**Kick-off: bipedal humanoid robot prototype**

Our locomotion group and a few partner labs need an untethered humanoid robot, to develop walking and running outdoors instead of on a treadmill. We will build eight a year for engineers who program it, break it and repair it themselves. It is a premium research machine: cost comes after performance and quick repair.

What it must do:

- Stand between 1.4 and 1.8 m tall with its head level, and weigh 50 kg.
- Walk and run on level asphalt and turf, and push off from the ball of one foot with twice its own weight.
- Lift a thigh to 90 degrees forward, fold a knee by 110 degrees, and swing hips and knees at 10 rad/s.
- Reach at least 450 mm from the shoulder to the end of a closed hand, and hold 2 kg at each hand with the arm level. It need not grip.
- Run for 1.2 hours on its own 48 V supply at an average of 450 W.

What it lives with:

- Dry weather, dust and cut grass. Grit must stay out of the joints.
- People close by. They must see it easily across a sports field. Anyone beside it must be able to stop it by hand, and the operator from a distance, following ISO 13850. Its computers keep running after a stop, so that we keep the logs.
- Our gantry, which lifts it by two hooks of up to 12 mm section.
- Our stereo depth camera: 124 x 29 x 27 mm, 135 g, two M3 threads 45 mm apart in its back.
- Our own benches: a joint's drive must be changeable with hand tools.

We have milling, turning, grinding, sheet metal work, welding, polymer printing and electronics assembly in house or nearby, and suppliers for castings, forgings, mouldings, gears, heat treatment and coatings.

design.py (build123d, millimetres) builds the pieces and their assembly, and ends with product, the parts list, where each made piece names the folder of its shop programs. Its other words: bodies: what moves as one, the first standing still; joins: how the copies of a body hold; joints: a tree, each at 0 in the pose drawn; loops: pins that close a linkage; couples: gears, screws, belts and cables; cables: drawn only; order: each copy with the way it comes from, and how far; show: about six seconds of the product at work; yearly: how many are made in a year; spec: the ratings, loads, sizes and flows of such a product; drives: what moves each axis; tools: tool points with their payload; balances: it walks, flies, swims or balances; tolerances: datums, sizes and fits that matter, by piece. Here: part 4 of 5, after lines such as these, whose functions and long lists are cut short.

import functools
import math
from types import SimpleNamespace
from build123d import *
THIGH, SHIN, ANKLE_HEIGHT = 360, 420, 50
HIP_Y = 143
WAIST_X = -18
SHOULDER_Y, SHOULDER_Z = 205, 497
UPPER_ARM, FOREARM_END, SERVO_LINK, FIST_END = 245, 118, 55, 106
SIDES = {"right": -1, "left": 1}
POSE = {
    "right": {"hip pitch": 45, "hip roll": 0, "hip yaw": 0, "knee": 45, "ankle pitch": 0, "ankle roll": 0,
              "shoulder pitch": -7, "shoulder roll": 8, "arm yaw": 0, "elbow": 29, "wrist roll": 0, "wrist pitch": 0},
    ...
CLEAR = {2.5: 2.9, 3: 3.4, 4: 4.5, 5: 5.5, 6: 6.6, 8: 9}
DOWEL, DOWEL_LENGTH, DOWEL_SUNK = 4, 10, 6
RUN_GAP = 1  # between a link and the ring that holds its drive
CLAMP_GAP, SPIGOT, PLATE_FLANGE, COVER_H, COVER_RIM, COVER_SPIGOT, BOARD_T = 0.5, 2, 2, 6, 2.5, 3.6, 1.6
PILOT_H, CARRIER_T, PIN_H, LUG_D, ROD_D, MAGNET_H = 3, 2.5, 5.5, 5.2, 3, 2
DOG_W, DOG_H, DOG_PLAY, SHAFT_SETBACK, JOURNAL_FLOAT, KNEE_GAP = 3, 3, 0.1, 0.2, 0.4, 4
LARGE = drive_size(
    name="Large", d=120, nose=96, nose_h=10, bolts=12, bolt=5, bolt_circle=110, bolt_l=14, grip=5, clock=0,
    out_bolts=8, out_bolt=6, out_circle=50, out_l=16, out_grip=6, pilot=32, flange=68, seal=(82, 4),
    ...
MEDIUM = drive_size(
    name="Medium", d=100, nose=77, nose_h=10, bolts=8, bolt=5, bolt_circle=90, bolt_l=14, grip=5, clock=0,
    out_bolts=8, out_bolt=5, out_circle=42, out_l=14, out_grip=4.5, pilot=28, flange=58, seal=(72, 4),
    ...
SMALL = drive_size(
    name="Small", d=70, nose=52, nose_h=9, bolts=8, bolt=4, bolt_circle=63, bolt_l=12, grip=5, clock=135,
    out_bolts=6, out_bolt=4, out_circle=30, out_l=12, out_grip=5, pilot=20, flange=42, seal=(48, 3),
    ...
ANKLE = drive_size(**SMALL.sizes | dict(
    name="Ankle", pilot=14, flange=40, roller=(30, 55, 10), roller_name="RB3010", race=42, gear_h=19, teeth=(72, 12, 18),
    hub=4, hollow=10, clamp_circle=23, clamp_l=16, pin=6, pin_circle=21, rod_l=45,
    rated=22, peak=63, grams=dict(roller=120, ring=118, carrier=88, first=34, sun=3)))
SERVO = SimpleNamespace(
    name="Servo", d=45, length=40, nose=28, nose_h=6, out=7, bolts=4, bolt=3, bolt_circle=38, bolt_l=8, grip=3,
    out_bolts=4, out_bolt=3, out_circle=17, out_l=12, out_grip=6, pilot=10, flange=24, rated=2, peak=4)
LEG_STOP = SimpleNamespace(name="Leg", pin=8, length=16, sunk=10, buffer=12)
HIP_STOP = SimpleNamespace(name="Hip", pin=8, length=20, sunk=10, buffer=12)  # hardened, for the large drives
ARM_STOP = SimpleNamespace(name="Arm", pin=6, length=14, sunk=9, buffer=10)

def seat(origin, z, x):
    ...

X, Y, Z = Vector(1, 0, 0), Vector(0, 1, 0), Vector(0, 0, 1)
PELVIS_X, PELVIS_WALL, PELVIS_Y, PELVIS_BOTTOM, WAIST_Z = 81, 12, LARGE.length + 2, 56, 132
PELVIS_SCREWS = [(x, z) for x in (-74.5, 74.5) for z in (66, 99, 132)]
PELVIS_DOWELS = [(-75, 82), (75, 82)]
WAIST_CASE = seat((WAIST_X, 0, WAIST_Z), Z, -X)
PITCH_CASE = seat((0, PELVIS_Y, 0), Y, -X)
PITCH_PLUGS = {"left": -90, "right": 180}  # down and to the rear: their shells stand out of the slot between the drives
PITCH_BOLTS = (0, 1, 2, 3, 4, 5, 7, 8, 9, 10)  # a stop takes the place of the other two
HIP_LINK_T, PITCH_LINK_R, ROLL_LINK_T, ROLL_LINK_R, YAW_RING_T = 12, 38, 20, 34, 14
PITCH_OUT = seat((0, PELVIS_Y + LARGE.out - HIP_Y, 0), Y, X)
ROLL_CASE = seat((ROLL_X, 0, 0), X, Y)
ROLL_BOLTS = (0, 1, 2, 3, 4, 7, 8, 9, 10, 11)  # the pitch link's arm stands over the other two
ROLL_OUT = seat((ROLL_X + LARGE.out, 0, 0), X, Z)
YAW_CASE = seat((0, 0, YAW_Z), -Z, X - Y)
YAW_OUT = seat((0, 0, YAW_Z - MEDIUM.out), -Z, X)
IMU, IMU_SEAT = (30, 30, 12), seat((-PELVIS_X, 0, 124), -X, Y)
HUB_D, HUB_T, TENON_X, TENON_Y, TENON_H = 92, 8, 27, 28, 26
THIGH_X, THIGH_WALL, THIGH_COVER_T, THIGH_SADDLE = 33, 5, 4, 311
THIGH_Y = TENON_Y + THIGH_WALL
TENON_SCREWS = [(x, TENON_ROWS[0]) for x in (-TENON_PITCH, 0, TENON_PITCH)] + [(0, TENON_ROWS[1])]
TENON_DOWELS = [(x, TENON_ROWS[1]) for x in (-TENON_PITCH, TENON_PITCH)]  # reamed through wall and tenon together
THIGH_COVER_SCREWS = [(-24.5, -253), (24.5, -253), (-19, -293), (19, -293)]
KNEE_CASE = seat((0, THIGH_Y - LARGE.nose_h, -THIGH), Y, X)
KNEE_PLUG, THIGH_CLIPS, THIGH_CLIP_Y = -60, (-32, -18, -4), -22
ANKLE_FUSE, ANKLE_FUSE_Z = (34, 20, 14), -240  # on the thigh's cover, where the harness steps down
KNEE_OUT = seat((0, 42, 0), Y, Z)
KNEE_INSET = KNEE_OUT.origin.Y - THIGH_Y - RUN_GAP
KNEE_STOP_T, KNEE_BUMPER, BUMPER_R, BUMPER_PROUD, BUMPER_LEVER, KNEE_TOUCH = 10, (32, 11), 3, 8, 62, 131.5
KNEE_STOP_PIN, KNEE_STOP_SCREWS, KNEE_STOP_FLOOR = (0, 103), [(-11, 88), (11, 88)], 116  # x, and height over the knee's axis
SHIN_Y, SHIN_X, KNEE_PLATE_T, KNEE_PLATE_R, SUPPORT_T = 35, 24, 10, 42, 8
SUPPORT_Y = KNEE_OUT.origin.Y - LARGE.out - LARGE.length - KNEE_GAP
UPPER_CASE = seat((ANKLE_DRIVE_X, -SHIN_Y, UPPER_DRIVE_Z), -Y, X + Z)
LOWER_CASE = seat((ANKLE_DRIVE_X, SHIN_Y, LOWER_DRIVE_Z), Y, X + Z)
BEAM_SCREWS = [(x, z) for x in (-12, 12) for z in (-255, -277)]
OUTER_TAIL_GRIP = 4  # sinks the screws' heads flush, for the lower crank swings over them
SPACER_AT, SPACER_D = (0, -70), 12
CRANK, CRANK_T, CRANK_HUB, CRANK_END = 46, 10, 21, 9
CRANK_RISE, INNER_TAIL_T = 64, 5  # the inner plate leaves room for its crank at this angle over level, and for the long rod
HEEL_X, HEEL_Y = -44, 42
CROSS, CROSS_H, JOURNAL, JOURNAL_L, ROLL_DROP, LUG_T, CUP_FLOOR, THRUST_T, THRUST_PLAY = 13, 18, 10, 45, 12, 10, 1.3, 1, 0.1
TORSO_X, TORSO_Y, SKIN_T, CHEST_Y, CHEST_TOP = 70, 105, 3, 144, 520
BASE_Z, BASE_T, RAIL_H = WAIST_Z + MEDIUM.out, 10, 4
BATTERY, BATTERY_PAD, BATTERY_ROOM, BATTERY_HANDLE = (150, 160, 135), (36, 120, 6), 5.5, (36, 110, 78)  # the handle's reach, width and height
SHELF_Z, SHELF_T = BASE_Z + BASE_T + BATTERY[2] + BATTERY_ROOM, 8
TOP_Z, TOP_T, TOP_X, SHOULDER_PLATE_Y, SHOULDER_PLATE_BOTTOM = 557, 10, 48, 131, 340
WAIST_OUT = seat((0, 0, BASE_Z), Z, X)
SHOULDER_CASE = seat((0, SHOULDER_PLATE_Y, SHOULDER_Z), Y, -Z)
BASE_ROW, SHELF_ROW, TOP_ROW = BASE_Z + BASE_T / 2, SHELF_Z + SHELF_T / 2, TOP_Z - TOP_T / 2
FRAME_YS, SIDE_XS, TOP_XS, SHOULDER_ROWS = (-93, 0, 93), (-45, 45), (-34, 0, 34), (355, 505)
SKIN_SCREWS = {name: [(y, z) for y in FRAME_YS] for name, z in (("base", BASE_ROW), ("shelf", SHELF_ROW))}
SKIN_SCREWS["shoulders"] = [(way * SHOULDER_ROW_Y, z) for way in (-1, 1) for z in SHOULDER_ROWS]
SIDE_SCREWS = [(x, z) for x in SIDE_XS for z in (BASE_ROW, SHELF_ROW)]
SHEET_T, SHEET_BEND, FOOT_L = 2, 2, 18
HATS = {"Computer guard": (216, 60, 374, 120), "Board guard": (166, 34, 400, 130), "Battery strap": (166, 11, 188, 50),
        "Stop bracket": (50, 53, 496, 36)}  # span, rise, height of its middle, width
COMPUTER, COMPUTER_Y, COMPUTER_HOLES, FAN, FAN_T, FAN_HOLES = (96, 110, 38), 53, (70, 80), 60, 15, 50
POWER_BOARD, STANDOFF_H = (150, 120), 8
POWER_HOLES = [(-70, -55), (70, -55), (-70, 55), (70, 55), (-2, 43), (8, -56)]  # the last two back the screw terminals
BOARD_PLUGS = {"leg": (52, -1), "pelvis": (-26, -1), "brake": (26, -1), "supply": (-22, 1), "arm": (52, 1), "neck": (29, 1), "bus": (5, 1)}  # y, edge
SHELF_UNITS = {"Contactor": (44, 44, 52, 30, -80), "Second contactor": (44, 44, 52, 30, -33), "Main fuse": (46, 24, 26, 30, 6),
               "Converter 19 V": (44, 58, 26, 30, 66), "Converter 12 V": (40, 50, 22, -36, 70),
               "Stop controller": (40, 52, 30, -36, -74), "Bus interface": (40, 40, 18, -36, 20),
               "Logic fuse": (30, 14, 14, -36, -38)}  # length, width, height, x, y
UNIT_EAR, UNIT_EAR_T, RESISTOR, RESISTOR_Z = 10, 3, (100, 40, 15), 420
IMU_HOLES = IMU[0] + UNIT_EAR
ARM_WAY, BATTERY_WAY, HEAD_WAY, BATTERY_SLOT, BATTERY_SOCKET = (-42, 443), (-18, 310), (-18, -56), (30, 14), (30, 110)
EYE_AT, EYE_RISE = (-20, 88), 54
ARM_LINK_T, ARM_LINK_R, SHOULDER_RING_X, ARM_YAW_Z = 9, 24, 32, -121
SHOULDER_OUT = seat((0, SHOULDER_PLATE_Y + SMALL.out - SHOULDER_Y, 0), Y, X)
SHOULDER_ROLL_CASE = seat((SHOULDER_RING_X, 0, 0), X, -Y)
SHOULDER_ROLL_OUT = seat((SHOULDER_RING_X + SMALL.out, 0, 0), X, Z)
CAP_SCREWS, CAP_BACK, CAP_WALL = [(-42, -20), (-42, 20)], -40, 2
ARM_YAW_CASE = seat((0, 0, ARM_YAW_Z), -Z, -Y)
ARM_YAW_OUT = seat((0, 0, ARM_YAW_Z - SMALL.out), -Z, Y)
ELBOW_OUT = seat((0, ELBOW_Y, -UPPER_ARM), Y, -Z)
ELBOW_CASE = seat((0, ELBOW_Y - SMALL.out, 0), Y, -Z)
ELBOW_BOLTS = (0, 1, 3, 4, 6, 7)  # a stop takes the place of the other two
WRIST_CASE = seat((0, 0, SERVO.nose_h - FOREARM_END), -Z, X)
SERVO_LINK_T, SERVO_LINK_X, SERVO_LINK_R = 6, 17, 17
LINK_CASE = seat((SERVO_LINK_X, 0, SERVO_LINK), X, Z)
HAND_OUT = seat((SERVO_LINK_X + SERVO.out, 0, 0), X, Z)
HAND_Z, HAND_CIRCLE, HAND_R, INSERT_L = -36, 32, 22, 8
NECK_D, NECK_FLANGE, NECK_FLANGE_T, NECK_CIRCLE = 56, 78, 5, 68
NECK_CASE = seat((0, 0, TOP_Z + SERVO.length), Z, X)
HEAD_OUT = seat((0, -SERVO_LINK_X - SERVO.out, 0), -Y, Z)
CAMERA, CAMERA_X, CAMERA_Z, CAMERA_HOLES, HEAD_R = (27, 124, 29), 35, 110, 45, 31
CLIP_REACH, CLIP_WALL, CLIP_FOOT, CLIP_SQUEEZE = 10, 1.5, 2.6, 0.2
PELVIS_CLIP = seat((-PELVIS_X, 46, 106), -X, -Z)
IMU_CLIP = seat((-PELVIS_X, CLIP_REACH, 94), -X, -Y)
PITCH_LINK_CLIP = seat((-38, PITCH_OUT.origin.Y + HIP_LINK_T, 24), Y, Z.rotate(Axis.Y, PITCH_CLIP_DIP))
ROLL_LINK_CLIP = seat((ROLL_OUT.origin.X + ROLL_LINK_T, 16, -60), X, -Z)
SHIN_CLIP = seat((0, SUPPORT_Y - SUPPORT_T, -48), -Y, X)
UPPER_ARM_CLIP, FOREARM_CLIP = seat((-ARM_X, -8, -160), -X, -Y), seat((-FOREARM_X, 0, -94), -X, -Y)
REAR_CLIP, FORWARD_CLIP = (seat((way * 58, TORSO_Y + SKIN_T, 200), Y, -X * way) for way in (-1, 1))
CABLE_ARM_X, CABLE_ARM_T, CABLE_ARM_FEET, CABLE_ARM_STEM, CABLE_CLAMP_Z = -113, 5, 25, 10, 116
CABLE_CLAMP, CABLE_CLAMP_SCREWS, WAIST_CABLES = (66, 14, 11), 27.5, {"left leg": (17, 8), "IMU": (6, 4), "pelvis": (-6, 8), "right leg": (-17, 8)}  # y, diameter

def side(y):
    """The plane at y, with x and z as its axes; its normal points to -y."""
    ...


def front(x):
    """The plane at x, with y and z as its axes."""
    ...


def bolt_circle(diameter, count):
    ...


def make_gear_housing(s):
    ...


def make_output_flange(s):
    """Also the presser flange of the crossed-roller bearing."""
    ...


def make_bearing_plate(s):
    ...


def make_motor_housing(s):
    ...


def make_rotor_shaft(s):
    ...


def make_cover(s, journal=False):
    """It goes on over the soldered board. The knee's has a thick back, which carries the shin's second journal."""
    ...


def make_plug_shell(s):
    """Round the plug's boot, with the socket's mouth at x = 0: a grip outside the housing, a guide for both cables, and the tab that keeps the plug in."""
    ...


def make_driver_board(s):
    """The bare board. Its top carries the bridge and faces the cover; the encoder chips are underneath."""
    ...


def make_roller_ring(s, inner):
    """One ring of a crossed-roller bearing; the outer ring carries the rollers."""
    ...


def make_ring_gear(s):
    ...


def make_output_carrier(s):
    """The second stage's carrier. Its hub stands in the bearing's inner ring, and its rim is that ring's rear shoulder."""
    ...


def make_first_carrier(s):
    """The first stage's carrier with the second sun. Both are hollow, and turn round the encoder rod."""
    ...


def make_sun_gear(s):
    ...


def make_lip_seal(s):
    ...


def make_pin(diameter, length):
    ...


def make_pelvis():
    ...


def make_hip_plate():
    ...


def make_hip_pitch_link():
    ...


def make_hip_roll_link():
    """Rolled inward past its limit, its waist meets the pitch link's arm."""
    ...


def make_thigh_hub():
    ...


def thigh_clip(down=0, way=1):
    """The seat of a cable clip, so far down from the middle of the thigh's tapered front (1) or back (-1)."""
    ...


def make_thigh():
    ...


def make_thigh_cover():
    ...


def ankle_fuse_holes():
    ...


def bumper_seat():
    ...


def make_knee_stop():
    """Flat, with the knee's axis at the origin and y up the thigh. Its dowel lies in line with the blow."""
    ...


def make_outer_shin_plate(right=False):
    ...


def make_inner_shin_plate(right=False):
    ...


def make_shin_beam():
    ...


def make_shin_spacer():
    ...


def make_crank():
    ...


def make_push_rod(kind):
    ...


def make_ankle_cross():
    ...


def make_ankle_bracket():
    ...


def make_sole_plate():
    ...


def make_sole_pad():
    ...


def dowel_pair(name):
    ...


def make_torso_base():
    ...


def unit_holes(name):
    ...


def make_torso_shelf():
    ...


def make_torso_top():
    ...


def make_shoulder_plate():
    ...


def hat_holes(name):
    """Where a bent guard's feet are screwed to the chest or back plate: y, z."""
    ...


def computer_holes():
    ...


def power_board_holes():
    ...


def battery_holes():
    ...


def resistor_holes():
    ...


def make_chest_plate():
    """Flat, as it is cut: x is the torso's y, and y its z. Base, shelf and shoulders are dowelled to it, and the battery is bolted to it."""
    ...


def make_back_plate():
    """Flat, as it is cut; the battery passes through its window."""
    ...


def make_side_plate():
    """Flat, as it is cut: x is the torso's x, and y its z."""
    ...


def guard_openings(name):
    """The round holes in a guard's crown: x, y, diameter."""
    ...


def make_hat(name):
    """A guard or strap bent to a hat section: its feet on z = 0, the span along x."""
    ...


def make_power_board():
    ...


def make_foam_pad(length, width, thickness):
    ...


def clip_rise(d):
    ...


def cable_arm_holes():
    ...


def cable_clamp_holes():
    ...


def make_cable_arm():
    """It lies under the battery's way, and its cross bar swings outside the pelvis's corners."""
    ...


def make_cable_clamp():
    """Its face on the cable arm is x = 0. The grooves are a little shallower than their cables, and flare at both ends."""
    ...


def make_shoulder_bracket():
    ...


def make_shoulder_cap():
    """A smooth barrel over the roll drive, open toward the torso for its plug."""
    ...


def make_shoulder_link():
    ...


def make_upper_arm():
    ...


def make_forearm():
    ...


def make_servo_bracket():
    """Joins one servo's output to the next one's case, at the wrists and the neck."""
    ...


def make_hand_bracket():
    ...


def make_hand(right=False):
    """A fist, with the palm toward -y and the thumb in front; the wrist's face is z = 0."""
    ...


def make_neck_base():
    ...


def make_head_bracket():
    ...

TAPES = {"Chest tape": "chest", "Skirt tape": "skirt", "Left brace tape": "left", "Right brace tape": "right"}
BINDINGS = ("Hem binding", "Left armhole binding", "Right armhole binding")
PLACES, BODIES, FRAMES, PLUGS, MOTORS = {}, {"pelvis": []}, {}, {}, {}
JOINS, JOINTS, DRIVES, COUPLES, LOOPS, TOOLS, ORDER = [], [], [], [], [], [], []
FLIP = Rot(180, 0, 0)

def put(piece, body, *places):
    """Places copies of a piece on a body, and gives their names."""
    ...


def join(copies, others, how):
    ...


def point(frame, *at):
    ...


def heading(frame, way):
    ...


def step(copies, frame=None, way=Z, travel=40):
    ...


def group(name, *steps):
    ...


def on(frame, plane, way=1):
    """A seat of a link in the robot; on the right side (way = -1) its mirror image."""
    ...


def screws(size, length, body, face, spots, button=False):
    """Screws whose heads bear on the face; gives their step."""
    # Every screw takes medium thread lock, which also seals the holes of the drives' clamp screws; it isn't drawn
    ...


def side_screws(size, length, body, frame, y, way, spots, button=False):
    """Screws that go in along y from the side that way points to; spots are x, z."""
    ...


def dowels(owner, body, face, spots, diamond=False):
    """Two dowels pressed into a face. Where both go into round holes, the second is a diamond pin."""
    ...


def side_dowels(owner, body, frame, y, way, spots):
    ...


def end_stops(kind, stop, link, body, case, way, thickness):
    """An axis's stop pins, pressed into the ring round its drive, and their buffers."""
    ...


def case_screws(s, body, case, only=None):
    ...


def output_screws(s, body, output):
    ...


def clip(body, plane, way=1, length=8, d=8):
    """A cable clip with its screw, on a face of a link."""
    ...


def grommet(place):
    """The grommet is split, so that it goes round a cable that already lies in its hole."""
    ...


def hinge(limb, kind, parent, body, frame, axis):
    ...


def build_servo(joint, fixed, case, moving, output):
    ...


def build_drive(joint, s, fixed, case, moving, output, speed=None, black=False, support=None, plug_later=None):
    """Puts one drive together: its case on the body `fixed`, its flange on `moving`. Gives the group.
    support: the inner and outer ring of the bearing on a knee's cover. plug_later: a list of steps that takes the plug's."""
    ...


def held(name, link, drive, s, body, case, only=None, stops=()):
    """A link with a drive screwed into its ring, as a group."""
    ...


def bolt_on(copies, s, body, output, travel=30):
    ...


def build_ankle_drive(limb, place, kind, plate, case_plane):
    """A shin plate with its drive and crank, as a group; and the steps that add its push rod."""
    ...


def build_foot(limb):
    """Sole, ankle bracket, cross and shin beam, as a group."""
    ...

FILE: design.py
def build_leg(limb, pelvis, plugging):
    """Gives the steps that add the leg; those of the hip pitch drive's plug go to `plugging`."""
    way = SIDES[limb]
    hip_body, roll_body, thigh_body, shin_body = (f"{limb} {link}" for link in ("hip", "hip roll link", "thigh", "shin"))
    hip = hinge(limb, "hip pitch", "pelvis", hip_body, pelvis * Pos(0, way * HIP_Y, 0), -Y)
    roll = hinge(limb, "hip roll", hip_body, roll_body, hip, X * way)
    thigh = hinge(limb, "hip yaw", roll_body, thigh_body, roll, Z * way)
    shin = hinge(limb, "knee", thigh_body, shin_body, thigh * Pos(0, -way * KNEE_INSET, -THIGH), Y)
    cross = hinge(limb, "ankle pitch", shin_body, f"{limb} ankle cross", shin * Pos(0, 0, -SHIN), Y)
    FRAMES[f"{limb} foot"] = hinge(limb, "ankle roll", f"{limb} ankle cross", f"{limb} foot", cross * Pos(0, 0, -ROLL_DROP), X * way) * Pos(0, 0, ROLL_DROP)
    turned_over, turned_round = (Location(), Location()) if way > 0 else (FLIP, Rot(0, 0, 180))

    case, output = pelvis * turned_round * PITCH_CASE.location, on(hip, PITCH_OUT, way)
    drive = build_drive(f"{limb} hip pitch", LARGE, "pelvis", case * Rot(0, 0, PITCH_PLUGS[limb]), hip_body, output, 12, plug_later=plugging)
    link = put("Hip plate", "pelvis", pelvis * turned_round)
    plate = held(f"{limb} hip plate set", link, drive, LARGE, "pelvis", case, PITCH_BOLTS,
                 end_stops("hip pitch", HIP_STOP, link, "pelvis", on(pelvis, PITCH_CASE, way), way, LARGE.nose_h))
    steps = [side_dowels(["Pelvis-1"], "pelvis", pelvis, way * PELVIS_Y, way, PELVIS_DOWELS), step(plate, pelvis, Y * way, 90),
             side_screws(5, 14, "pelvis", pelvis, way * (PELVIS_Y + 5), way, PELVIS_SCREWS), *clip("pelvis", PELVIS_CLIP, way)]

    case, roll_out = on(hip, ROLL_CASE, way), on(roll, ROLL_OUT, way)
    drive = build_drive(f"{limb} hip roll", LARGE, hip_body, case * Rot(0, 0, way * 90), roll_body, roll_out, 12)
    link = put("Hip pitch link", hip_body, hip * turned_over)
    steps += bolt_on(held(f"{limb} pitch link set", link, drive, LARGE, hip_body, case, ROLL_BOLTS, end_stops("hip roll", HIP_STOP, link, hip_body, case, way, LARGE.nose_h)),
                     LARGE, hip_body, output) + clip(hip_body, PITCH_LINK_CLIP, way)

    case, yaw_out = on(roll, YAW_CASE, way), on(thigh, YAW_OUT, way)
    drive = build_drive(f"{limb} hip yaw", MEDIUM, roll_body, case, thigh_body, yaw_out, 12)
    link = put("Hip roll link", roll_body, roll)
    steps += bolt_on(held(f"{limb} roll link set", link, drive, MEDIUM, roll_body, case, None, end_stops("hip yaw", LEG_STOP, link, roll_body, case, way, YAW_RING_T)),
                     LARGE, roll_body, roll_out) + clip(roll_body, ROLL_LINK_CLIP, way)
    hub = put("Thigh hub", thigh_body, thigh)
    steps += bolt_on(hub, MEDIUM, thigh_body, yaw_out)

    case, output = on(thigh, KNEE_CASE, way), on(shin, KNEE_OUT, way)
    knee_plug, bearing_at = [], shin * Pos(0, way * (SUPPORT_Y + JOURNAL_FLOAT), 0) * Rot(90 * way, 0, 0)
    bearing = put("Knee bearing inner ring", thigh_body, bearing_at) + put("Knee bearing outer ring", shin_body, bearing_at)
    drive = build_drive(f"{limb} knee", LARGE, thigh_body, case * Rot(0, 0, way * KNEE_PLUG), shin_body, output, 12, support=bearing, plug_later=knee_plug)
    link, cover = put("Thigh", thigh_body, thigh * turned_round), put("Thigh cover", thigh_body, thigh * turned_round)
    inside, outward = -way * (TENON_Y + THIGH_COVER_T), Y * way

    def tenon_dowels(wall, y, out):
        pins = put("Tenon dowel", thigh_body, *[thigh * seat((x, y, z), -out, X).location for x, z in TENON_DOWELS])
        return step(join(pins, wall + hub, "press"), thigh, out, 25)

    stop_at = thigh * Pos(0, 0, -THIGH) * side(way * (THIGH_Y + KNEE_STOP_T / 2) + KNEE_STOP_T / 2).location
    block = put("Knee stop", thigh_body, stop_at)
    block_set = group(f"{limb} knee stop set", step(block), step(join(put("Knee bumper", thigh_body, stop_at * bumper_seat()), block, "glue"), stop_at, Z, 15))
    pin = join(put("Hip stop pin", thigh_body, thigh * seat((KNEE_STOP_PIN[0], way * (THIGH_Y - HIP_STOP.sunk), KNEE_STOP_PIN[1] - THIGH), outward, X).location), link, "press")
    knee_stops = [*end_stops("knee", HIP_STOP, link, thigh_body, case, way, LARGE.nose_h), step(pin, thigh, outward, 20), step(block_set, thigh, outward, 20),
                  side_screws(5, 20, thigh_body, thigh, way * (THIGH_Y + KNEE_STOP_T), way, [(x, z - THIGH) for x, z in KNEE_STOP_SCREWS], button=True)]
    steps += [step(held(f"{limb} thigh set", link, drive, LARGE, thigh_body, case, None, knee_stops), thigh, outward, 90),
              side_screws(5, 12, thigh_body, thigh, way * THIGH_Y, way, TENON_SCREWS, button=True), tenon_dowels(link, way * THIGH_Y, outward),
              step(cover, thigh, -outward), side_screws(5, 12, thigh_body, thigh, inside, -way, TENON_SCREWS, button=True), tenon_dowels(cover, inside, -outward),
              side_screws(3, 10, thigh_body, thigh, inside, -way, THIGH_COVER_SCREWS, button=True),
              step(put("Ankle fuse", thigh_body, thigh * seat((0, inside, ANKLE_FUSE_Z), -outward, Z).location), thigh, -outward),
              side_screws(4, 8, thigh_body, thigh, inside - way * UNIT_EAR_T, -way, ankle_fuse_holes(), button=True),
              *[s for down in THIGH_CLIPS for s in clip(thigh_body, thigh_clip(down), way)], *knee_plug]

    outer, inner = (put(f"{limb.capitalize()} {which} shin plate", shin_body, shin) for which in ("outer", "inner"))
    join(bearing[1:], inner, "glue")  # the plate slides over the outer ring without force; medium retaining compound keeps the ring from creeping
    outer_set, short_rod = build_ankle_drive(limb, "lower", "Short", [step(outer)], LOWER_CASE)
    inner_set, long_rod = build_ankle_drive(limb, "upper", "Long", [step(inner)], UPPER_CASE)
    steps += [*bolt_on(outer_set, LARGE, shin_body, output, 90),
              step(put("Shin spacer", shin_body, shin * Pos(SPACER_AT[0], -way * SHIN_Y, SPACER_AT[1]) * Rot(-90 * way, 0, 0)), shin, X, 60),
              side_screws(5, 14, shin_body, shin, way * (KNEE_OUT.origin.Y + 5), way, [SPACER_AT]), step(build_foot(limb), shin, -Y * way, 60),
              side_screws(5, 14, shin_body, shin, way * (SHIN_Y + OUTER_TAIL_GRIP), way, BEAM_SCREWS), step(inner_set, shin, -Y * way, 70),
              side_screws(5, 14, shin_body, shin, -way * (SHIN_Y + INNER_TAIL_T), -way, BEAM_SCREWS, button=True),
              side_screws(5, 14, shin_body, shin, -way * (SHIN_Y + 5), -way, [SPACER_AT]), *short_rod, *long_rod, *clip(shin_body, SHIN_CLIP, way, d=5)]
    for kind, place, other, lever in (("ankle pitch", "upper", "ankle roll", -HEEL_X), ("ankle roll", "lower", "ankle pitch", HEEL_Y)):
        both = 2 * lever / CRANK  # both motors work each axis and share their torque between the two; "by" names one
        DRIVES.append({"joint": f"{limb} {kind}", "by": MOTORS[f"{limb} {place} crank"], "rated": int(both * ANKLE.rated), "peak": int(both * ANKLE.peak),
                       "speed": round(math.degrees(10)), "brake": False, "with": f"{limb} {other}"})
    return steps


def build_arm(limb, torso):
    """Gives the shoulder plate with its drive, and the steps that add the arm."""
    way = SIDES[limb]
    bodies = [f"{limb} {link}" for link in ("shoulder", "shoulder link", "upper arm", "forearm", "wrist", "hand")]
    shoulder = hinge(limb, "shoulder pitch", "torso", bodies[0], torso * Pos(0, way * SHOULDER_Y, SHOULDER_Z), -Y)
    link = hinge(limb, "shoulder roll", bodies[0], bodies[1], shoulder, X * way)
    arm = hinge(limb, "arm yaw", bodies[1], bodies[2], link, Z * way)
    forearm = hinge(limb, "elbow", bodies[2], bodies[3], arm * Pos(0, 0, -UPPER_ARM), -Y)
    wrist = hinge(limb, "wrist roll", bodies[3], bodies[4], forearm * Pos(0, 0, -FOREARM_END - RUN_GAP), Z * way)
    hand = hinge(limb, "wrist pitch", bodies[4], bodies[5], wrist * Pos(0, 0, -SERVO_LINK), X * way)
    turned_over, turned_round = (Location(), Location()) if way > 0 else (FLIP, Rot(0, 0, 180))

    case, output = on(torso, SHOULDER_CASE, way), on(shoulder, SHOULDER_OUT, way)
    drive = build_drive(f"{limb} shoulder pitch", SMALL, "torso", case, bodies[0], output, 8, black=True)
    ring = put("Shoulder plate", "torso", torso * turned_round)
    pins = [step(join(put("Dowel", "torso", torso * seat((end * (TORSO_X - DOWEL_SUNK), *dowel_pair("shoulders")[way < 0]), X * end, Y).location), ring, "press"), torso, X * end, 14)
            for end in (1, -1)]
    plate = held(f"{limb} shoulder plate set", ring, drive, SMALL, "torso", case, None, end_stops("shoulder pitch", ARM_STOP, ring, "torso", case, way, SMALL.nose_h) + pins)
    way_out = on(torso, seat((ARM_WAY[0], SHOULDER_PLATE_Y + SMALL.nose_h, ARM_WAY[1]), Y, X), way)
    steps = [grommet(way_out), *bolt_on(put("Shoulder bracket", bodies[0], shoulder * turned_over), SMALL, bodies[0], output)]

    case, output = on(shoulder, SHOULDER_ROLL_CASE, way), on(link, SHOULDER_ROLL_OUT, way)
    drive = build_drive(f"{limb} shoulder roll", SMALL, bodies[0], case, bodies[1], output, 8, black=True)
    cap, cap_face = put("Shoulder cap", bodies[0], shoulder * turned_over), shoulder * turned_over * front(SHOULDER_RING_X).location
    inserts = join(put("Insert", bodies[0], *[cap_face * Pos(*spot) for spot in CAP_SCREWS]), cap, "press")
    steps += [step(drive, case, -Z, 30), case_screws(SMALL, bodies[0], case), step(group(f"{limb} cap set", step(cap), step(inserts, cap_face)), case, -Z, 80),
              screws(4, 12, bodies[0], cap_face * Pos(0, 0, 5), CAP_SCREWS)]

    case, yaw_out = on(link, ARM_YAW_CASE, way), on(arm, ARM_YAW_OUT, way)
    drive = build_drive(f"{limb} arm yaw", SMALL, bodies[1], case, bodies[2], yaw_out, 8)
    ring = put("Shoulder link", bodies[1], link)
    steps += bolt_on(held(f"{limb} shoulder link set", ring, drive, SMALL, bodies[1], case, None, end_stops("arm yaw", ARM_STOP, ring, bodies[1], case, way, SMALL.nose_h)),
                     SMALL, bodies[1], output)

    case, output = on(forearm, ELBOW_CASE, way), on(arm, ELBOW_OUT, way)
    roll_case, bracket_at = on(forearm, WRIST_CASE, way), wrist * FLIP
    pitch_case, pitch_out = on(bracket_at, LINK_CASE), on(hand, HAND_OUT)
    drive = build_drive(f"{limb} elbow", SMALL, bodies[3], case, bodies[2], output, 8, black=True)
    fist, fist_at = f"{limb.capitalize()} hand", hand * Pos(0, 0, HAND_Z)
    fist = put(fist, bodies[5], fist_at)
    inserts = join(put("Insert", bodies[5], *[fist_at * Pos(*spot) for spot in bolt_circle(HAND_CIRCLE, 4)]), fist, "press")
    hand_set = group(f"{limb} hand set", step(fist), step(inserts, fist_at), step(put("Hand bracket", bodies[5], hand), fist_at),
                     screws(4, 12, bodies[5], fist_at * Pos(0, 0, SERVO_LINK_T), bolt_circle(HAND_CIRCLE, 4)))
    ring = put("Forearm", bodies[3], forearm * turned_round)
    forearm_set = group(f"{limb} forearm set", step(ring),
                        {"put": build_servo(f"{limb} wrist roll", bodies[3], roll_case, bodies[4], bracket_at), "path": [heading(forearm, Z * 10), heading(forearm, -Y * way * 70)]},
                        case_screws(SERVO, bodies[3], roll_case),
                        step(drive, case, -Z, 70), case_screws(SMALL, bodies[3], case, ELBOW_BOLTS), *end_stops("elbow", ARM_STOP, ring, bodies[3], case, way, SMALL.nose_h),
                        *bolt_on(put("Servo bracket", bodies[4], bracket_at), SERVO, bodies[4], bracket_at),
                        step(build_servo(f"{limb} wrist pitch", bodies[4], pitch_case, bodies[5], pitch_out), pitch_case, -Z, 30), case_screws(SERVO, bodies[4], pitch_case),
                        *bolt_on(hand_set, SERVO, bodies[5], pitch_out, 70))
    steps += bolt_on(put("Upper arm", bodies[2], arm * turned_round), SMALL, bodies[2], yaw_out)
    steps += [{"put": forearm_set, "path": [heading(arm, -Y * way * 6), heading(arm, -Z * 90)]}, output_screws(SMALL, bodies[2], output),
              *clip(bodies[2], UPPER_ARM_CLIP, way, d=4), *clip(bodies[3], FOREARM_CLIP, way, 6, 4)]
    TOOLS.append({"on": fist[0], "at": point(hand, 0, 0, 20 - FIST_END), "payload_kg": 2})
    return plate, steps


def build_head(torso):
    """Gives the steps that add neck, head and camera."""
    neck = hinge("", "neck yaw", "torso", "neck", torso * Pos(0, 0, NECK_CASE.origin.Z + SERVO.out), Z)
    head = hinge("", "neck pitch", "neck", "head", neck * Pos(0, 0, SERVO_LINK), Y)
    case, bracket_at, output = on(torso, NECK_CASE), neck * Rot(0, 0, -90), on(head, HEAD_OUT)
    base = held("neck base set", put("Neck base", "torso", torso * Pos(0, 0, TOP_Z)), build_servo("neck yaw", "torso", case, "neck", bracket_at), SERVO, "torso", case)
    case, back = on(bracket_at, LINK_CASE), head * front(CAMERA_X - SERVO_LINK_T).reverse().location
    camera = group("head set", step(put("Head bracket", "head", head)), step(put("Camera", "head", head * Pos(CAMERA_X, 0, CAMERA_Z)), head, X),
                   screws(3, 10, "head", back, [(way * CAMERA_HOLES / 2, -CAMERA_Z) for way in (-1, 1)]))
    return [step(base, torso), screws(4, 12, "torso", torso * Pos(0, 0, TOP_Z + NECK_FLANGE_T), bolt_circle(NECK_CIRCLE, 4)),
            *bolt_on(put("Servo bracket", "neck", bracket_at), SERVO, "neck", bracket_at),
            step(build_servo("neck pitch", "neck", case, "head", output), case, -Z), case_screws(SERVO, "neck", case), *bolt_on(camera, SERVO, "head", output, 100)]


def hat_steps(name, plate, copies=None):
    place = plate * Pos(0, HATS[name][2], SKIN_T)
    return [step(copies or put(name, "torso", place), plate, Z, 70), screws(4, 6, "torso", plate * Pos(0, 0, SKIN_T + SHEET_T), hat_holes(name), button=True)]

def build_torso(torso, output):
    chest, back = (torso * seat((way * TORSO_X, 0, 0), X * way, Y * way).location for way in (1, -1))
    base, edge = put("Torso base", "torso", torso), torso * front(TORSO_X).location

    def skin_screws(plate, *rows):
        return screws(4, 10, "torso", plate * Pos(0, 0, SKIN_T), [spot for row in rows for spot in SKIN_SCREWS[row]], button=True)

    shelf_top = torso * Pos(0, 0, SHELF_Z + SHELF_T)
    shelf = put("Torso shelf", "torso", torso)
    shelf_set = group("shelf set", step(shelf), step([put(name, "torso", shelf_top * Pos(x, y))[0] for name, (*_, x, y) in SHELF_UNITS.items()], torso),
                      screws(4, 10, "torso", shelf_top * Pos(0, 0, UNIT_EAR_T), [spot for name in SHELF_UNITS for spot in unit_holes(name)], button=True),
                      dowels(shelf, "torso", edge, dowel_pair("shelf")))

    board_at = chest * Pos(0, HATS["Board guard"][2], SKIN_T + STANDOFF_H)
    chest_set = group("chest set", step(put("Chest plate", "torso", chest)), step(put("Standoff", "torso", *[chest * Pos(y, z, SKIN_T) for y, z in power_board_holes()]), chest),
                      step(put("Power board", "torso", board_at), chest), screws(3, 6, "torso", board_at * Pos(0, 0, BOARD_T), POWER_HOLES, button=True),
                      *hat_steps("Board guard", chest), step(put("Brake resistor", "torso", chest * Pos(0, RESISTOR_Z) * Rot(0, 180, 0)), chest, -Z),
                      screws(4, 6, "torso", chest * Pos(0, 0, -UNIT_EAR_T) * Rot(0, 180, 0), resistor_holes(), button=True))
    _, rise, height, _ = HATS["Computer guard"]
    guard_at = back * Pos(0, height, SKIN_T)
    fans = put("Fan", "torso", *[guard_at * Pos(way * COMPUTER_Y, 0, rise - FAN_T) for way in (-1, 1)])
    guard = group("guard set", step(put("Computer guard", "torso", guard_at)), step(fans, back, -Z, 70),
                  screws(4, 10, "torso", guard_at * Pos(0, 0, rise + SHEET_T), [(x, y) for x, y, d in guard_openings("Computer guard") if d == CLEAR[4]], button=True))
    computers = [put(name, "torso", guard_at * Pos(way * COMPUTER_Y, 0))[0] for name, way in (("Motion computer", -1), ("Perception computer", 1))]
    back_plate = put("Back plate", "torso", back)
    liner = join(put("Slot liner", "torso", back * Pos(-BATTERY_WAY[0], BATTERY_WAY[1])), back_plate, "glue")
    _, rise, height, _ = HATS["Stop bracket"]
    crown = back * Pos(0, height, SKIN_T + rise)
    stop = group("stop set", step(put("Stop bracket", "torso", back * Pos(0, height, SKIN_T))), step(put("Stop button", "torso", crown * Pos(0, 0, SHEET_T)), back),
                 step(put("Stop button nut", "torso", crown * FLIP), back, -Z))
    back_set = group("back set", step(back_plate), step(liner, back), step(computers, back),
                     screws(4, 10, "torso", back * Rot(0, 180, 0), computer_holes(), button=True), *hat_steps("Computer guard", back, guard), *hat_steps("Stop bracket", back, stop))

    arms = {limb: build_arm(limb, torso) for limb in SIDES}
    top_set = group("top set", step(put("Torso top", "torso", torso)), grommet(torso * Pos(*HEAD_WAY, TOP_Z)),
                    step(put("Lifting eye", "torso", *[torso * Pos(EYE_AT[0], way * EYE_AT[1], TOP_Z) for way in (-1, 1)]), torso),
                    *[s for limb, way in SIDES.items() for s in (step(arms[limb][0], torso, Y * way, 70), side_screws(
                        5, 16, "torso", torso, way * (SHOULDER_PLATE_Y + SMALL.nose_h), way, [(x, TOP_ROW) for x in TOP_XS], button=True))])

    steps = [*bolt_on(base, MEDIUM, "torso", output), dowels(base, "torso", edge, dowel_pair("base")), step(chest_set, chest), skin_screws(chest, "base"),
             step(shelf_set, back, Z, 160), skin_screws(chest, "shelf")]
    for way in SIDES.values():
        plate = torso * seat((0, way * TORSO_Y, 0), Y * way, -X * way).location
        steps += [step(put("Side plate", "torso", plate), plate), screws(4, 10, "torso", plate * Pos(0, 0, SKIN_T), SIDE_SCREWS, button=True),
                  *clip("torso", REAR_CLIP, way, 6), *clip("torso", FORWARD_CLIP, way, 6, 8 if way < 0 else 4)]
    steps += [step(top_set, back, Z, 160), skin_screws(chest, "shoulders"), step(back_set, back), skin_screws(back, *SKIN_SCREWS)]
    bar = torso * front(CABLE_ARM_X - CABLE_CLAMP[2]).reverse().location
    steps += [step(put("Cable arm", "torso", torso), back), screws(4, 16, "torso", back * Pos(0, 0, SKIN_T + CABLE_ARM_T), cable_arm_holes()),
              step(put("Cable clamp", "torso", torso * Pos(CABLE_ARM_X, 0, CABLE_CLAMP_Z)), back), screws(4, 16, "torso", bar, [(y, -z) for y, z in cable_clamp_holes()])]
    steps += arms["right"][1] + arms["left"][1] + build_head(torso)

    _, rise, height, _ = HATS["Battery strap"]
    strap = put("Battery strap", "torso", back * Pos(0, height, SKIN_T))
    pad = join(put("Battery pad", "torso", back * Pos(0, height, SKIN_T + rise) * FLIP * Rot(0, 0, 90)), strap, "glue")
    steps += [step(put("Battery", "torso", torso * Pos(TORSO_X - BATTERY[0] / 2, 0, BASE_Z + BASE_T)), back, Z, 170),
              screws(5, 12, "torso", chest * Pos(0, 0, SKIN_T), battery_holes(), button=True),
              *hat_steps("Battery strap", back, group("strap set", step(strap), step(pad, back, -Z)))]
    vest = join(put("Vest", "torso", torso), ["Torso top-1"], "rests")
    return steps + [{"put": vest + put("Vest collar", "torso", torso) + [join(put(name, "torso", torso), vest, "sew")[0] for name in (*TAPES, *BINDINGS)], "in_place": "opened"}]


def build_robot():
    right = POSE["right"]
    height = ANKLE_HEIGHT + SHIN * math.cos(math.radians(right["hip pitch"] - right["knee"])) + THIGH * math.cos(math.radians(right["hip pitch"]))
    pelvis = FRAMES["pelvis"] = Pos(0, 0, height)
    frame = put("Pelvis", "pelvis", pelvis)
    torso = hinge("", "waist", "pelvis", "torso", pelvis * Pos(WAIST_X, 0, 0), Z)
    case, output, imu = on(pelvis, WAIST_CASE), on(torso, WAIST_OUT), on(pelvis, IMU_SEAT)
    steps = [step(frame), step(build_drive("waist", MEDIUM, "pelvis", case, "torso", output, 6, black=True), case, -Z, 90), case_screws(MEDIUM, "pelvis", case),
             *end_stops("waist", LEG_STOP, frame, "pelvis", case, 1, MEDIUM.nose_h),
             step(put("Inertial unit", "pelvis", imu), imu), screws(4, 8, "pelvis", imu * Pos(0, 0, UNIT_EAR_T), [(-IMU_HOLES / 2, 0), (IMU_HOLES / 2, 0)], button=True)]
    plugging = []
    steps += clip("pelvis", IMU_CLIP, d=4) + build_leg("right", pelvis, plugging) + build_leg("left", pelvis, plugging)
    steps += plugging + build_torso(torso, output)
    ORDER.extend(steps)


build_robot()


# ======== Cables
# Rails
#   48 V battery, 150 A peak: Battery > Main fuse 100 A > Contactor > Second contactor; a pair of 10 mm2 wires (d 9). The battery's button switches all off.
#   48 V logic, 5 A: Main fuse > Logic fuse 10 A > both converters, on 1 mm2 (d 4, d 3).
#   48 V switched, 150 A peak: Second contactor > Power board, with six fused outlets and a chopper, fused 25 A, for the Brake resistor (d 4).
#     Each leg and the pelvis: fused 60 A, 90 A peak, on 6 mm2 (d 8). Each arm 15 A and the neck 3 A, on 1 mm2 (d 4).
#     Below each knee: Ankle fuse 20 A, 30 A peak, on 2.5 mm2 (d 5); the CAN pair runs on past the fuse.
#     A large drive takes 55 A at its peak power, a medium one 33 A, an ankle's 15 A. The Motion computer keeps each outlet within its peak.
#     The Second contactor charges the drivers' capacitors through its own resistor before it closes.
#   19 V, 8 A: Converter 19 V > Motion computer and Perception computer (d 4).
#   12 V, 4 A: Converter 12 V > both fans, and Stop controller > the coils of both contactors (d 3).
#   5 V, USB: Motion computer > Bus interface; Motion computer > Inertial unit; Perception computer > Camera. Ethernet joins the computers.
#   12 V and 3.3 V: made on each driver board, for its gate drivers and its logic.
#   The wires are PTFE-insulated, in braided sleeves. Each pair is drawn as one cable, whose minus runs on past fuses and contacts
# Motors and sensors
#   Each of the 21 built drives has its driver board under its cover: 60 A peak for the large and medium ones, 16 A for the others. The stator's
#   phases and thermistor are soldered into it by five pins. It carries the rotor's and the output's encoder chip; the rotor's ring has eight poles,
#   and so no field on the axis, where the output's chip is. The six servos have driver and encoder inside.
#   There are no brakes. Each harness is a power pair and a CAN pair from one outlet of the Power board, looped from plug to plug:
#   leg: hip roll, hip yaw, knee, Ankle fuse, upper crank, lower crank; pelvis: right hip pitch, waist, left hip pitch;
#   arm: shoulder pitch, shoulder roll, arm yaw, elbow, wrist roll, wrist pitch; neck: neck yaw, neck pitch.
#   The six CAN pairs cross the Power board and reach the Bus interface in one cable (d 5).
#   Each pair ends in 120 ohm on the Power board and in the last plug of its harness. A screwed shell keeps each plug in its socket.
# Stop: the button's two contacts, the radio and the Brake resistor's thermal switch go to the Stop controller. It tells the
#   Motion computer at once, which makes the robot crouch. After its locked delay it opens both contactors, whatever the computer does,
#   which cuts all drives and leaves the computers running. It stays off until it is reset from the
#   handset, and only if the mirror contacts show both contactors open. A driver that loses its supply shorts its phases, fed by what the
#   turning motor makes, so that the robot sinks damped.
CABLES = []


def plug(joint, across=0):
    """The end of a cable in a drive's plug, so far beside its middle; for the left limb."""
    body, place = PLUGS[joint if joint in PLUGS else f"left {joint}"]
    place = FRAMES[body].inverse() * place
    return body.removeprefix("left "), tuple(point(place, 0, across, 0)), Vector(heading(place, X))


def board_plug(name):
    y, edge = BOARD_PLUGS[name]
    return "torso", (TORSO_X + SKIN_T + STANDOFF_H + BOARD_T + 5, y, HATS["Board guard"][2] + edge * POWER_BOARD[1] / 2), Z * edge


def terminal(unit, dx=0, dy=0):
    """A terminal on top of one of the shelf's units."""
    _, _, height, x, y = SHELF_UNITS[unit]
    return "torso", (x + dx, y + dy, SHELF_Z + SHELF_T + height), Z


def port(way, dy):
    """A port on top of the motion computer (1) or the perception computer (-1)."""
    return "torso", (-TORSO_X - SKIN_T - 14, way * (COMPUTER_Y + dy), HATS["Computer guard"][2] + COMPUTER[1] / 2), Z


def stop_contact(way):
    return "torso", (34 - TORSO_X - SKIN_T - HATS["Stop bracket"][1] - SHEET_T, way * 4, HATS["Stop bracket"][2]), X


def resistor_lead(y):
    return "torso", (TORSO_X - RESISTOR[2] / 2, y, RESISTOR_Z - RESISTOR[1] / 2), -Z


def through_clip(body, plane, way=1, d=8):
    """The cable runs downward through a clip, or outward where that lies level."""
    x, y, z = plane.from_local_coords((CLIP_REACH, 0, clip_rise(d)))
    return body, (x, way * y, z), plane.y_dir * math.copysign(1, plane.y_dir.dot(Y - 9 * Z))


def upward(station):
    link, at, way = station
    return link, at, -way


def through_clamp(name, way=1):
    y, d = WAIST_CABLES[name]
    return "torso", (CABLE_ARM_X - d / 2, way * y, CABLE_CLAMP_Z), -Z


def imu_lead():
    return "pelvis", (IMU_SEAT.origin.X - IMU[2] / 2, 0, IMU_SEAT.origin.Z - IMU[1] / 2), -Z


def ankle_fuse(way):
    """Its inlet in front (1), or its outlet behind (-1)."""
    return "thigh", (way * ANKLE_FUSE[1] / 2, -TENON_Y - THIGH_COVER_T - ANKLE_FUSE[2] / 2, ANKLE_FUSE_Z + 11), X * way


def cable(d, *stations, limbs=("left",), finish="black rubber"):
    """Lays a cable through stations (link, place) or (link, place, heading); at both ends the heading leaves the plug."""
    for limb in limbs:
        links = [link if link in FRAMES else f"{limb} {link}" for link, *_ in stations]

        def placed(link, x, y, z):
            return Vector(point(FRAMES[link], x, SIDES[limb] * y, z))

        spots, through = [placed(link, *at) for link, (_, at, *_) in zip(links, stations)], []
        for k, (link, here, (_, _, *given)) in enumerate(zip(links, spots, stations)):
            if given:
                way = (placed(link, *given[0]) - FRAMES[link].position) * (-1 if k == len(spots) - 1 else 1)
            else:
                before, after = here - spots[k - 1], spots[k + 1] - here
                way = before.normalized() * after.length + after.normalized() * before.length
            through.append([link, [round(v, 1) for v in here], [round(v, 3) for v in way.normalized()]])
        CABLES.append({"d": d, "finish": finish, "through": through})


# Legs. What crosses the waist hangs in a slack loop from the cable arm's clamp, below the torso's plates.
LEG_FEED = (board_plug("leg"), ("torso", (87, 61, 300)), ("torso", (76, 116, 252)), ("torso", (5, 121, 252)), ("torso", (-41, 116, 234)), through_clip("torso", REAR_CLIP))
cable(8, *LEG_FEED, ("torso", (-74, 113, 157)), ("torso", (-101, 89, 147)), ("torso", (-111, 63, 150)), ("torso", (-115, 42, 148)), ("torso", (-117, 24, 136)),
      through_clamp("left leg"), ("torso", (-126, 23, 85)), ("pelvis", (-143, 60, 54)), ("pelvis", (-136, 65, 35)), ("pelvis", (-102, 49, 14)),
      ("pelvis", (-84, 22, 32)), ("pelvis", (-86, 13, 65)), ("pelvis", (-87, 21, 84)), through_clip("pelvis", PELVIS_CLIP), ("pelvis", (-109, 87, 79)),
      ("pelvis", (-151, 88, 62)), ("pelvis", (-190, 67, 75)), ("pelvis", (-200, 62, 128)), ("hip", (-181, -34, 129)), plug("hip roll", -5))
cable(8, *LEG_FEED, ("torso", (-74, 112, 156)), ("torso", (-102, 83, 147)), ("torso", (-110, 62, 150)), ("torso", (-114, 42, 148)), ("torso", (-116, 25, 137)),
      through_clamp("right leg", -1), ("torso", (-116, 69, 45)), ("pelvis", (-131, 53, 29)), ("pelvis", (-113, 50, 20)), ("pelvis", (-93, 36, 23)),
      ("pelvis", (-84, 20, 40)), ("pelvis", (-85, 13, 61)), ("pelvis", (-87, 20, 83)), through_clip("pelvis", PELVIS_CLIP), ("pelvis", (-100, 100, 100)),
      ("pelvis", (-142, 118, 103)), ("pelvis", (-173, 101, 88)), ("pelvis", (-184, 75, 48)), ("pelvis", (-193, 82, 10)), ("hip", (-152, -15, 111)),
      plug("hip roll", -5), limbs=("right",))
# Across the hip roll axis a bow of about 190 stands forward between the clips, and bends on four diameters or more over the whole range.
cable(8, plug("hip roll", 5), ("hip", (-144, -1, 101)), ("hip", (-127, -9, 108)), ("hip", (-83, -30, 80)), ("hip", (-60, -39, 51)),
      through_clip("hip", PITCH_LINK_CLIP), ("hip", (-2, -41, 9)), ("hip", (6, -43, -28)), ("hip roll link", (-10, -37, -59)), ("hip roll link", (-38, -18, -72)),
      through_clip("hip roll link", ROLL_LINK_CLIP), ("hip roll link", (-32, 49, -64)), ("hip roll link", (33, 35, -49)), ("hip roll link", (85, -20, -36)),
      ("hip roll link", (87, -41, -51)), ("hip roll link", (72, -52, -73)), plug("hip yaw", 5), limbs=SIDES)
cable(8, plug("hip yaw", -5), ("hip roll link", (78, -74, -115)), ("thigh", (66, -64, -160)), ("thigh", (54, -49, -177)),
      through_clip("thigh", thigh_clip(THIGH_CLIPS[0])), through_clip("thigh", thigh_clip(THIGH_CLIPS[-1])), ("thigh", (37, -36.5, -262), (3, -5, -10)),
      plug("knee", 5), limbs=SIDES)
cable(8, plug("knee", -5), ("thigh", (46, -43, -264)), ("thigh", (32, -41, -237)), ankle_fuse(1), limbs=SIDES)
cable(5, ankle_fuse(-1), ("thigh", (-45, -47, -248)), ("thigh", (-46, -59, -284)), ("shin", (-35, -57, 3)), ("shin", (-5, -56, -12)),
      through_clip("shin", SHIN_CLIP, d=5), ("shin", (26, -53, -77)), ("shin", (48, -16, -77)), ("shin", (50, 5, -76)), plug("upper crank", -3.5), limbs=SIDES)
cable(5, plug("upper crank", 3.5), ("shin", (60, 17, -91)), ("shin", (65, -14, -123)), ("shin", (49, -23, -149)), plug("lower crank", 3.5), limbs=SIDES)
# Pelvis
cable(8, board_plug("pelvis"), ("torso", (94, -45, 290)), ("torso", (88, -103, 253)), ("torso", (63, -117, 235)), through_clip("torso", FORWARD_CLIP, -1),
      ("torso", (-9, -118, 152)), ("torso", (-60, -120, 148)), ("torso", (-106, -86, 139)), ("torso", (-122, -53, 150)), ("torso", (-122, -32, 149)),
      ("torso", (-119, -14, 138)), through_clamp("pelvis"), ("torso", (-125, -8, 91)), ("pelvis", (-169, 4, 65)), ("pelvis", (-177, -8, 51)),
      ("pelvis", (-133, -22, -8)), plug("right hip pitch", -5))
cable(8, plug("right hip pitch", 5), ("pelvis", (-98, -3, 14)), ("pelvis", (-107, -4, 34)), ("pelvis", (-98, -5, 56)), plug("waist", -5))
cable(8, plug("waist", 5), ("pelvis", (-108, 7, 49)), ("pelvis", (-103, 12, -24)), ("pelvis", (-69, 10, -91)), ("pelvis", (-30, 7, -106)), ("pelvis", (-11, 5, -98)),
      plug("left hip pitch"))
cable(4, port(1, -8), ("torso", (-70, 57, 450)), ("torso", (-44, 77, 425)), ("torso", (-5, 106, 331)), ("torso", (23, 129, 257)),
      through_clip("torso", FORWARD_CLIP, d=4), ("torso", (-9, 113, 173)), ("torso", (-84, 107, 144)), ("torso", (-116, 53, 138)), ("torso", (-123, 27, 140)),
      through_clamp("IMU"), ("torso", (-141, -10, 83)), ("pelvis", (-165, 7, 79)), ("pelvis", (-150, -15, 42)), ("pelvis", (-123, -11, 51)), ("pelvis", (-93, -3, 71)),
      upward(through_clip("pelvis", IMU_CLIP, d=4)), imu_lead())
# Arms
cable(4, board_plug("arm"), ("torso", (77, 51, 487)), ("torso", (49, 49, 482)), ("torso", (30, 58, 439)), ("torso", (14, 71, 437)),
      plug("shoulder pitch", 3), limbs=SIDES)
cable(4, plug("shoulder pitch", -3), ("torso", (-15, 80, 413)), ("torso", (-45, 102, 430)), ("torso", (ARM_WAY[0], 141, ARM_WAY[1] + 1)),
      ("shoulder", (-27, -56, -10)), plug("shoulder roll", -3), limbs=SIDES)
cable(4, plug("shoulder roll", 3), ("shoulder", (-49, -63, -14)), ("shoulder", (-51, -28, -55)), ("shoulder link", (-29, -33, -120)),
      ("shoulder link", (-4, -67, -113)), ("shoulder link", (-2, -60, -74)), plug("arm yaw", -3), limbs=SIDES)
# The loop behind the elbow winds onto the drive as the arm bends.
cable(4, plug("arm yaw", 3), ("shoulder link", (-16, -83, -75)), ("shoulder link", (-40, -73, -104)), ("upper arm", (-39, -32, -131)),
      through_clip("upper arm", UPPER_ARM_CLIP, d=4), ("upper arm", (-39, -17, -242)), ("forearm", (-64, -22, -46)), ("forearm", (-40, -32, -82)),
      ("forearm", (-5, -35, -72)), plug("elbow", 3), limbs=SIDES)
cable(4, plug("elbow", -3), ("forearm", (-2.7, -30.8, -48.3), (1, 8, -10)), ("forearm", (-1.4, -18.4, -53.8), (2, 20, 1)), ("forearm", (-0.2, -5, -60.2), (1, 7, -10)),
      plug("wrist roll", 2.5), limbs=SIDES)
# The wrist's loop hangs on the side of its plug, where the servo bracket's arm never comes.
cable(4, plug("wrist roll", -2.5), ("forearm", (-11, -1, -51)), ("forearm", (-26, -6, -52)), through_clip("forearm", FOREARM_CLIP, d=4), ("forearm", (-50, -12, -121)),
      ("wrist", (-72, -11, -28)), ("wrist", (-60, -3, -53)), plug("wrist pitch"), limbs=SIDES)
# Head
cable(4, board_plug("neck"), ("torso", (77, 27, 483)), ("torso", (40, 14, 497)), ("torso", (9, -1, 522)), plug("neck yaw", -2.5))
cable(4, plug("neck yaw", 2.5), ("torso", (-6, -5, 525)), ("torso", (-16, -40, 522)), ("torso", (-17, -53, 555)), ("torso", (-24, -50, 600)),
      ("torso", (-36, -16, 645)), ("neck", (-40, 36, 50)), ("neck", (-15, 48, 54)), plug("neck pitch"))
cable(4, port(-1, -20), ("torso", (-80, -36, 452)), ("torso", (-45, -51, 481)), ("torso", (-20, -58, 528)), ("torso", (-17, -59, 556)), ("torso", (-22, -60, 609)),
      ("torso", (-44, -28, 672)), ("head", (-30, 10, 62)), ("head", (5, 36, 102)), ("head", (CAMERA_X, 40, CAMERA_Z), -X))
# Battery, fuse, contactors and brake resistor
cable(9, ("torso", (TORSO_X - BATTERY[0] - 8, BATTERY_SOCKET[0], BASE_Z + BASE_T + BATTERY_SOCKET[1]), -X), ("torso", (-115, 19, 272)), ("torso", (-118, -3, 292)),
      ("torso", (-105, -14, 303)), ("torso", (-TORSO_X - 2, *BATTERY_WAY), X * 6 + Z), ("torso", (-43, -23, 334)), ("torso", (-39, -23, 341)),
      ("torso", (-30, -20, 354)), ("torso", (-14, -11, 363)), ("torso", (9, 2, 354)), ("torso", (17, 6, 337)), terminal("Main fuse", -12))
cable(9, terminal("Main fuse", 12), ("torso", (43, 0, 372)), ("torso", (38, -42, 398)), ("torso", (37, -77, 382)), terminal("Contactor", 12, -6))
cable(9, terminal("Contactor", -12, -12), ("torso", (15, -84, 378)), ("torso", (12, -57, 391)), ("torso", (15, -29, 378)), terminal("Second contactor", -12, 12))
cable(9, terminal("Second contactor", 12, 6), ("torso", (17, -25, 406)), ("torso", (14, -23, 483)), ("torso", (58, -22, 499)), board_plug("supply"))
cable(4, resistor_lead(22), ("torso", (38, 26, 338)), ("torso", (73, 42, 315)), board_plug("brake"))
# Converters, computers and fans
cable(4, terminal("Main fuse", 0, 6), ("torso", (22, 20, 350)), ("torso", (-8, -10, 375)), ("torso", (-24, -34, 345)), terminal("Logic fuse", 8))
cable(4, terminal("Logic fuse", -8), ("torso", (-44, -36, 345)), ("torso", (-27, 7, 384)), ("torso", (11, 39, 356)), terminal("Converter 19 V", -12, -20))
cable(3, terminal("Converter 19 V", -14, 0), ("torso", (9, 66, 341)), ("torso", (-15, 69, 340)), terminal("Converter 12 V", 12))
cable(4, terminal("Converter 19 V", 0, 20), ("torso", (10, 88, 380)), ("torso", (-43, 84, 442)), ("torso", (-74, 82, 451)), port(1, 28))
cable(4, terminal("Converter 19 V", 12, 0), ("torso", (20, 40, 400)), ("torso", (-25, -30, 425)), ("torso", (-51, -65, 452)), ("torso", (-75, -78, 451)), port(-1, 28))
cable(4, port(1, -36), ("torso", (-88, 10, 443)), ("torso", (-88, -10, 443)), port(-1, -36))
cable(4, terminal("Bus interface", -10, 8), ("torso", (-45, 28, 400)), ("torso", (-54, 32, 448)), ("torso", (-76, 33, 452)), port(1, -20))
cable(5, terminal("Bus interface", 10, 4), ("torso", (-16, 20, 400)), ("torso", (31, 8, 473)), ("torso", (72, 5, 486)), board_plug("bus"))
cable(3, terminal("Converter 12 V", -10, -10), ("torso", (-48, 55, 420)), ("torso", (-73, 56, 469)), ("torso", (-118, 53, 445)),
      ("torso", (-126, COMPUTER_Y, HATS["Computer guard"][2] + FAN / 2), Z))
cable(3, terminal("Converter 12 V", 0, -18), ("torso", (-42, 10, 405)), ("torso", (-52, -43, 440)), ("torso", (-76, -54, 466)), ("torso", (-118, -53, 440)),
      ("torso", (-126, -COMPUTER_Y, HATS["Computer guard"][2] + FAN / 2), Z))
# Stop circuit
cable(3, terminal("Converter 12 V", -14, -18), ("torso", (-56, 30, 360)), ("torso", (-54, -45, 364)), terminal("Stop controller", -12, 18))
cable(3, terminal("Stop controller", -12, 6), ("torso", (-50, -50, 400)), ("torso", (-46, -8, 478)), ("torso", (-68, -4, 496)), stop_contact(-1))
cable(3, terminal("Stop controller", -4, 12), ("torso", (-38, -42, 400)), ("torso", (-40, 2, 478)), ("torso", (-68, 4, 496)), stop_contact(1))
cable(3, terminal("Stop controller", 12, -16), ("torso", (-14, -92, 366)), ("torso", (14, -98, 372)), terminal("Contactor", 0, -17))
cable(3, terminal("Stop controller", 12, 4), ("torso", (-14, -64, 362)), ("torso", (8, -48, 368)), terminal("Second contactor", -12, -14))
cable(3, terminal("Stop controller", 12, -6), ("torso", (-14, -76, 392)), ("torso", (27, -73, 411)), ("torso", (54, -51, 384)), resistor_lead(-34))
cable(3, terminal("Stop controller", -12, -10), ("torso", (-56, -60, 395)), ("torso", (-58, 41, 420)), ("torso", (-61, 66, 449)), ("torso", (-78, 66, 451)),
      port(1, 14))


def copies(name, piece):
    return [place * piece for place in PLACES[name]]


if __name__ == "__main__":
    assembly = Compound(children=[
        *copies("Large gear housing", make_gear_housing(LARGE)),  # Large gear housing
        *copies("Large output flange", make_output_flange(LARGE)),  # Large output flange
        *copies("Medium gear housing", make_gear_housing(MEDIUM)),  # Medium gear housing
        *copies("Medium output flange", make_output_flange(MEDIUM)),  # Medium output flange
        *copies("Small gear housing", make_gear_housing(SMALL)),  # Small gear housing
        *copies("Small output flange", make_output_flange(SMALL)),  # Small output flange
        *copies("Ankle gear housing", make_gear_housing(ANKLE)),  # Ankle gear housing
        *copies("Ankle output flange", make_output_flange(ANKLE)),  # Ankle output flange
        *copies("Large bearing plate", make_bearing_plate(LARGE)),  # Large bearing plate
        *copies("Large motor housing", make_motor_housing(LARGE)),  # Large motor housing
        *copies("Large rotor shaft", make_rotor_shaft(LARGE)),  # Large rotor shaft
        *copies("Large cover", make_cover(LARGE)),  # Large cover
        *copies("Medium bearing plate", make_bearing_plate(MEDIUM)),  # Medium bearing plate
        *copies("Medium motor housing", make_motor_housing(MEDIUM)),  # Medium motor housing
        *copies("Medium black gear housing", make_gear_housing(MEDIUM)),  # Medium black gear housing
        *copies("Medium black bearing plate", make_bearing_plate(MEDIUM)),  # Medium black bearing plate
        *copies("Medium black motor housing", make_motor_housing(MEDIUM)),  # Medium black motor housing
        *copies("Medium rotor shaft", make_rotor_shaft(MEDIUM)),  # Medium rotor shaft
        *copies("Medium cover", make_cover(MEDIUM)),  # Medium cover
        *copies("Small bearing plate", make_bearing_plate(SMALL)),  # Small bearing plate
        *copies("Small motor housing", make_motor_housing(SMALL)),  # Small motor housing
        *copies("Small black gear housing", make_gear_housing(SMALL)),  # Small black gear housing
        *copies("Small black bearing plate", make_bearing_plate(SMALL)),  # Small black bearing plate
        *copies("Small black motor housing", make_motor_housing(SMALL)),  # Small black motor housing
        *copies("Small rotor shaft", make_rotor_shaft(SMALL)),  # Small rotor shaft
        *copies("Small cover", make_cover(SMALL)),  # Small cover
        *copies("Knee cover", make_cover(LARGE, journal=True)),  # Knee cover
        *copies("Leg driver board", make_driver_board(LARGE)),  # Leg driver board
        *copies("Small driver board", make_driver_board(SMALL)),  # Small driver board
        *copies("Power board", make_power_board()),  # Power board
        *copies("Pelvis", make_pelvis()),  # Pelvis
        *copies("Hip plate", make_hip_plate()),  # Hip plate
        *copies("Hip pitch link", make_hip_pitch_link()),  # Hip pitch link
        *copies("Hip roll link", make_hip_roll_link()),  # Hip roll link
        *copies("Thigh hub", make_thigh_hub()),  # Thigh hub
        *copies("Thigh", make_thigh()),  # Thigh
        *copies("Thigh cover", make_thigh_cover()),  # Thigh cover
        *copies("Left outer shin plate", make_outer_shin_plate()),  # Left outer shin plate
        *copies("Right outer shin plate", make_outer_shin_plate(right=True)),  # Right outer shin plate
        *copies("Left inner shin plate", make_inner_shin_plate()),  # Left inner shin plate
        *copies("Right inner shin plate", make_inner_shin_plate(right=True)),  # Right inner shin plate
        *copies("Shin beam", make_shin_beam()),  # Shin beam
        *copies("Shin spacer", make_shin_spacer()),  # Shin spacer
        *copies("Crank", make_crank()),  # Crank
        *copies("Ankle bracket", make_ankle_bracket()),  # Ankle bracket
        *copies("Shoulder bracket", make_shoulder_bracket()),  # Shoulder bracket
        *copies("Shoulder link", make_shoulder_link()),  # Shoulder link
        *copies("Torso base", make_torso_base()),  # Torso base
        *copies("Torso shelf", make_torso_shelf()),  # Torso shelf
        *copies("Torso top", make_torso_top()),  # Torso top
        *copies("Shoulder plate", make_shoulder_plate()),  # Shoulder plate
        *copies("Chest plate", make_chest_plate()),  # Chest plate
        *copies("Back plate", make_back_plate()),  # Back plate
        *copies("Side plate", make_side_plate()),  # Side plate
        *copies("Upper arm", make_upper_arm()),  # Upper arm
        *copies("Forearm", make_forearm()),  # Forearm
        *copies("Servo bracket", make_servo_bracket()),  # Servo bracket
        *copies("Hand bracket", make_hand_bracket()),  # Hand bracket
        *copies("Neck base", make_neck_base()),  # Neck base
        *copies("Head bracket", make_head_bracket()),  # Head bracket
        *copies("Computer guard", make_hat("Computer guard")),  # Computer guard
        *copies("Board guard", make_hat("Board guard")),  # Board guard
        *copies("Battery strap", make_hat("Battery strap")),  # Battery strap
        *copies("Stop bracket", make_hat("Stop bracket")),  # Stop bracket
        *copies("Left hand", make_hand()),  # Left hand
        *copies("Right hand", make_hand(right=True)),  # Right hand
        *copies("Shoulder cap", make_shoulder_cap()),  # Shoulder cap
        *copies("Knee stop", make_knee_stop()),  # Knee stop
        *copies("Cable arm", make_cable_arm()),  # Cable arm
        *copies("Cable clamp", make_cable_clamp()),  # Cable clamp
        *copies("Large plug shell", make_plug_shell(LARGE)),  # Large plug shell
        *copies("Medium plug shell", make_plug_shell(MEDIUM)),  # Medium plug shell
        *copies("Small plug shell", make_plug_shell(SMALL)),  # Small plug shell
        *copies("Long push rod", make_push_rod("Long")),  # Long push rod
        *copies("Short push rod", make_push_rod("Short")),  # Short push rod
        *copies("Sole plate", make_sole_plate()),  # Sole plate
        *copies("Sole pad", make_sole_pad()),  # Sole pad
        *copies("Battery pad", make_foam_pad(*BATTERY_PAD)),  # Battery pad
        *copies("Ankle cross", make_ankle_cross()),  # Ankle cross
        *copies("Large output bearing outer ring", make_roller_ring(LARGE, inner=False)),  # Large output bearing outer ring
        *copies("Large output bearing inner ring", make_roller_ring(LARGE, inner=True)),  # Large output bearing inner ring
        *copies("Large ring gear", make_ring_gear(LARGE)),  # Large ring gear
        *copies("Large output carrier", make_output_carrier(LARGE)),  # Large output carrier
        *copies("Large first carrier", make_first_carrier(LARGE)),  # Large first carrier
        *copies("Large sun gear", make_sun_gear(LARGE)),  # Large sun gear
        *copies("Large lip seal", make_lip_seal(LARGE)),  # Large lip seal
        *copies("Encoder rod 50", make_pin(ROD_D, 50)),  # Encoder rod 50
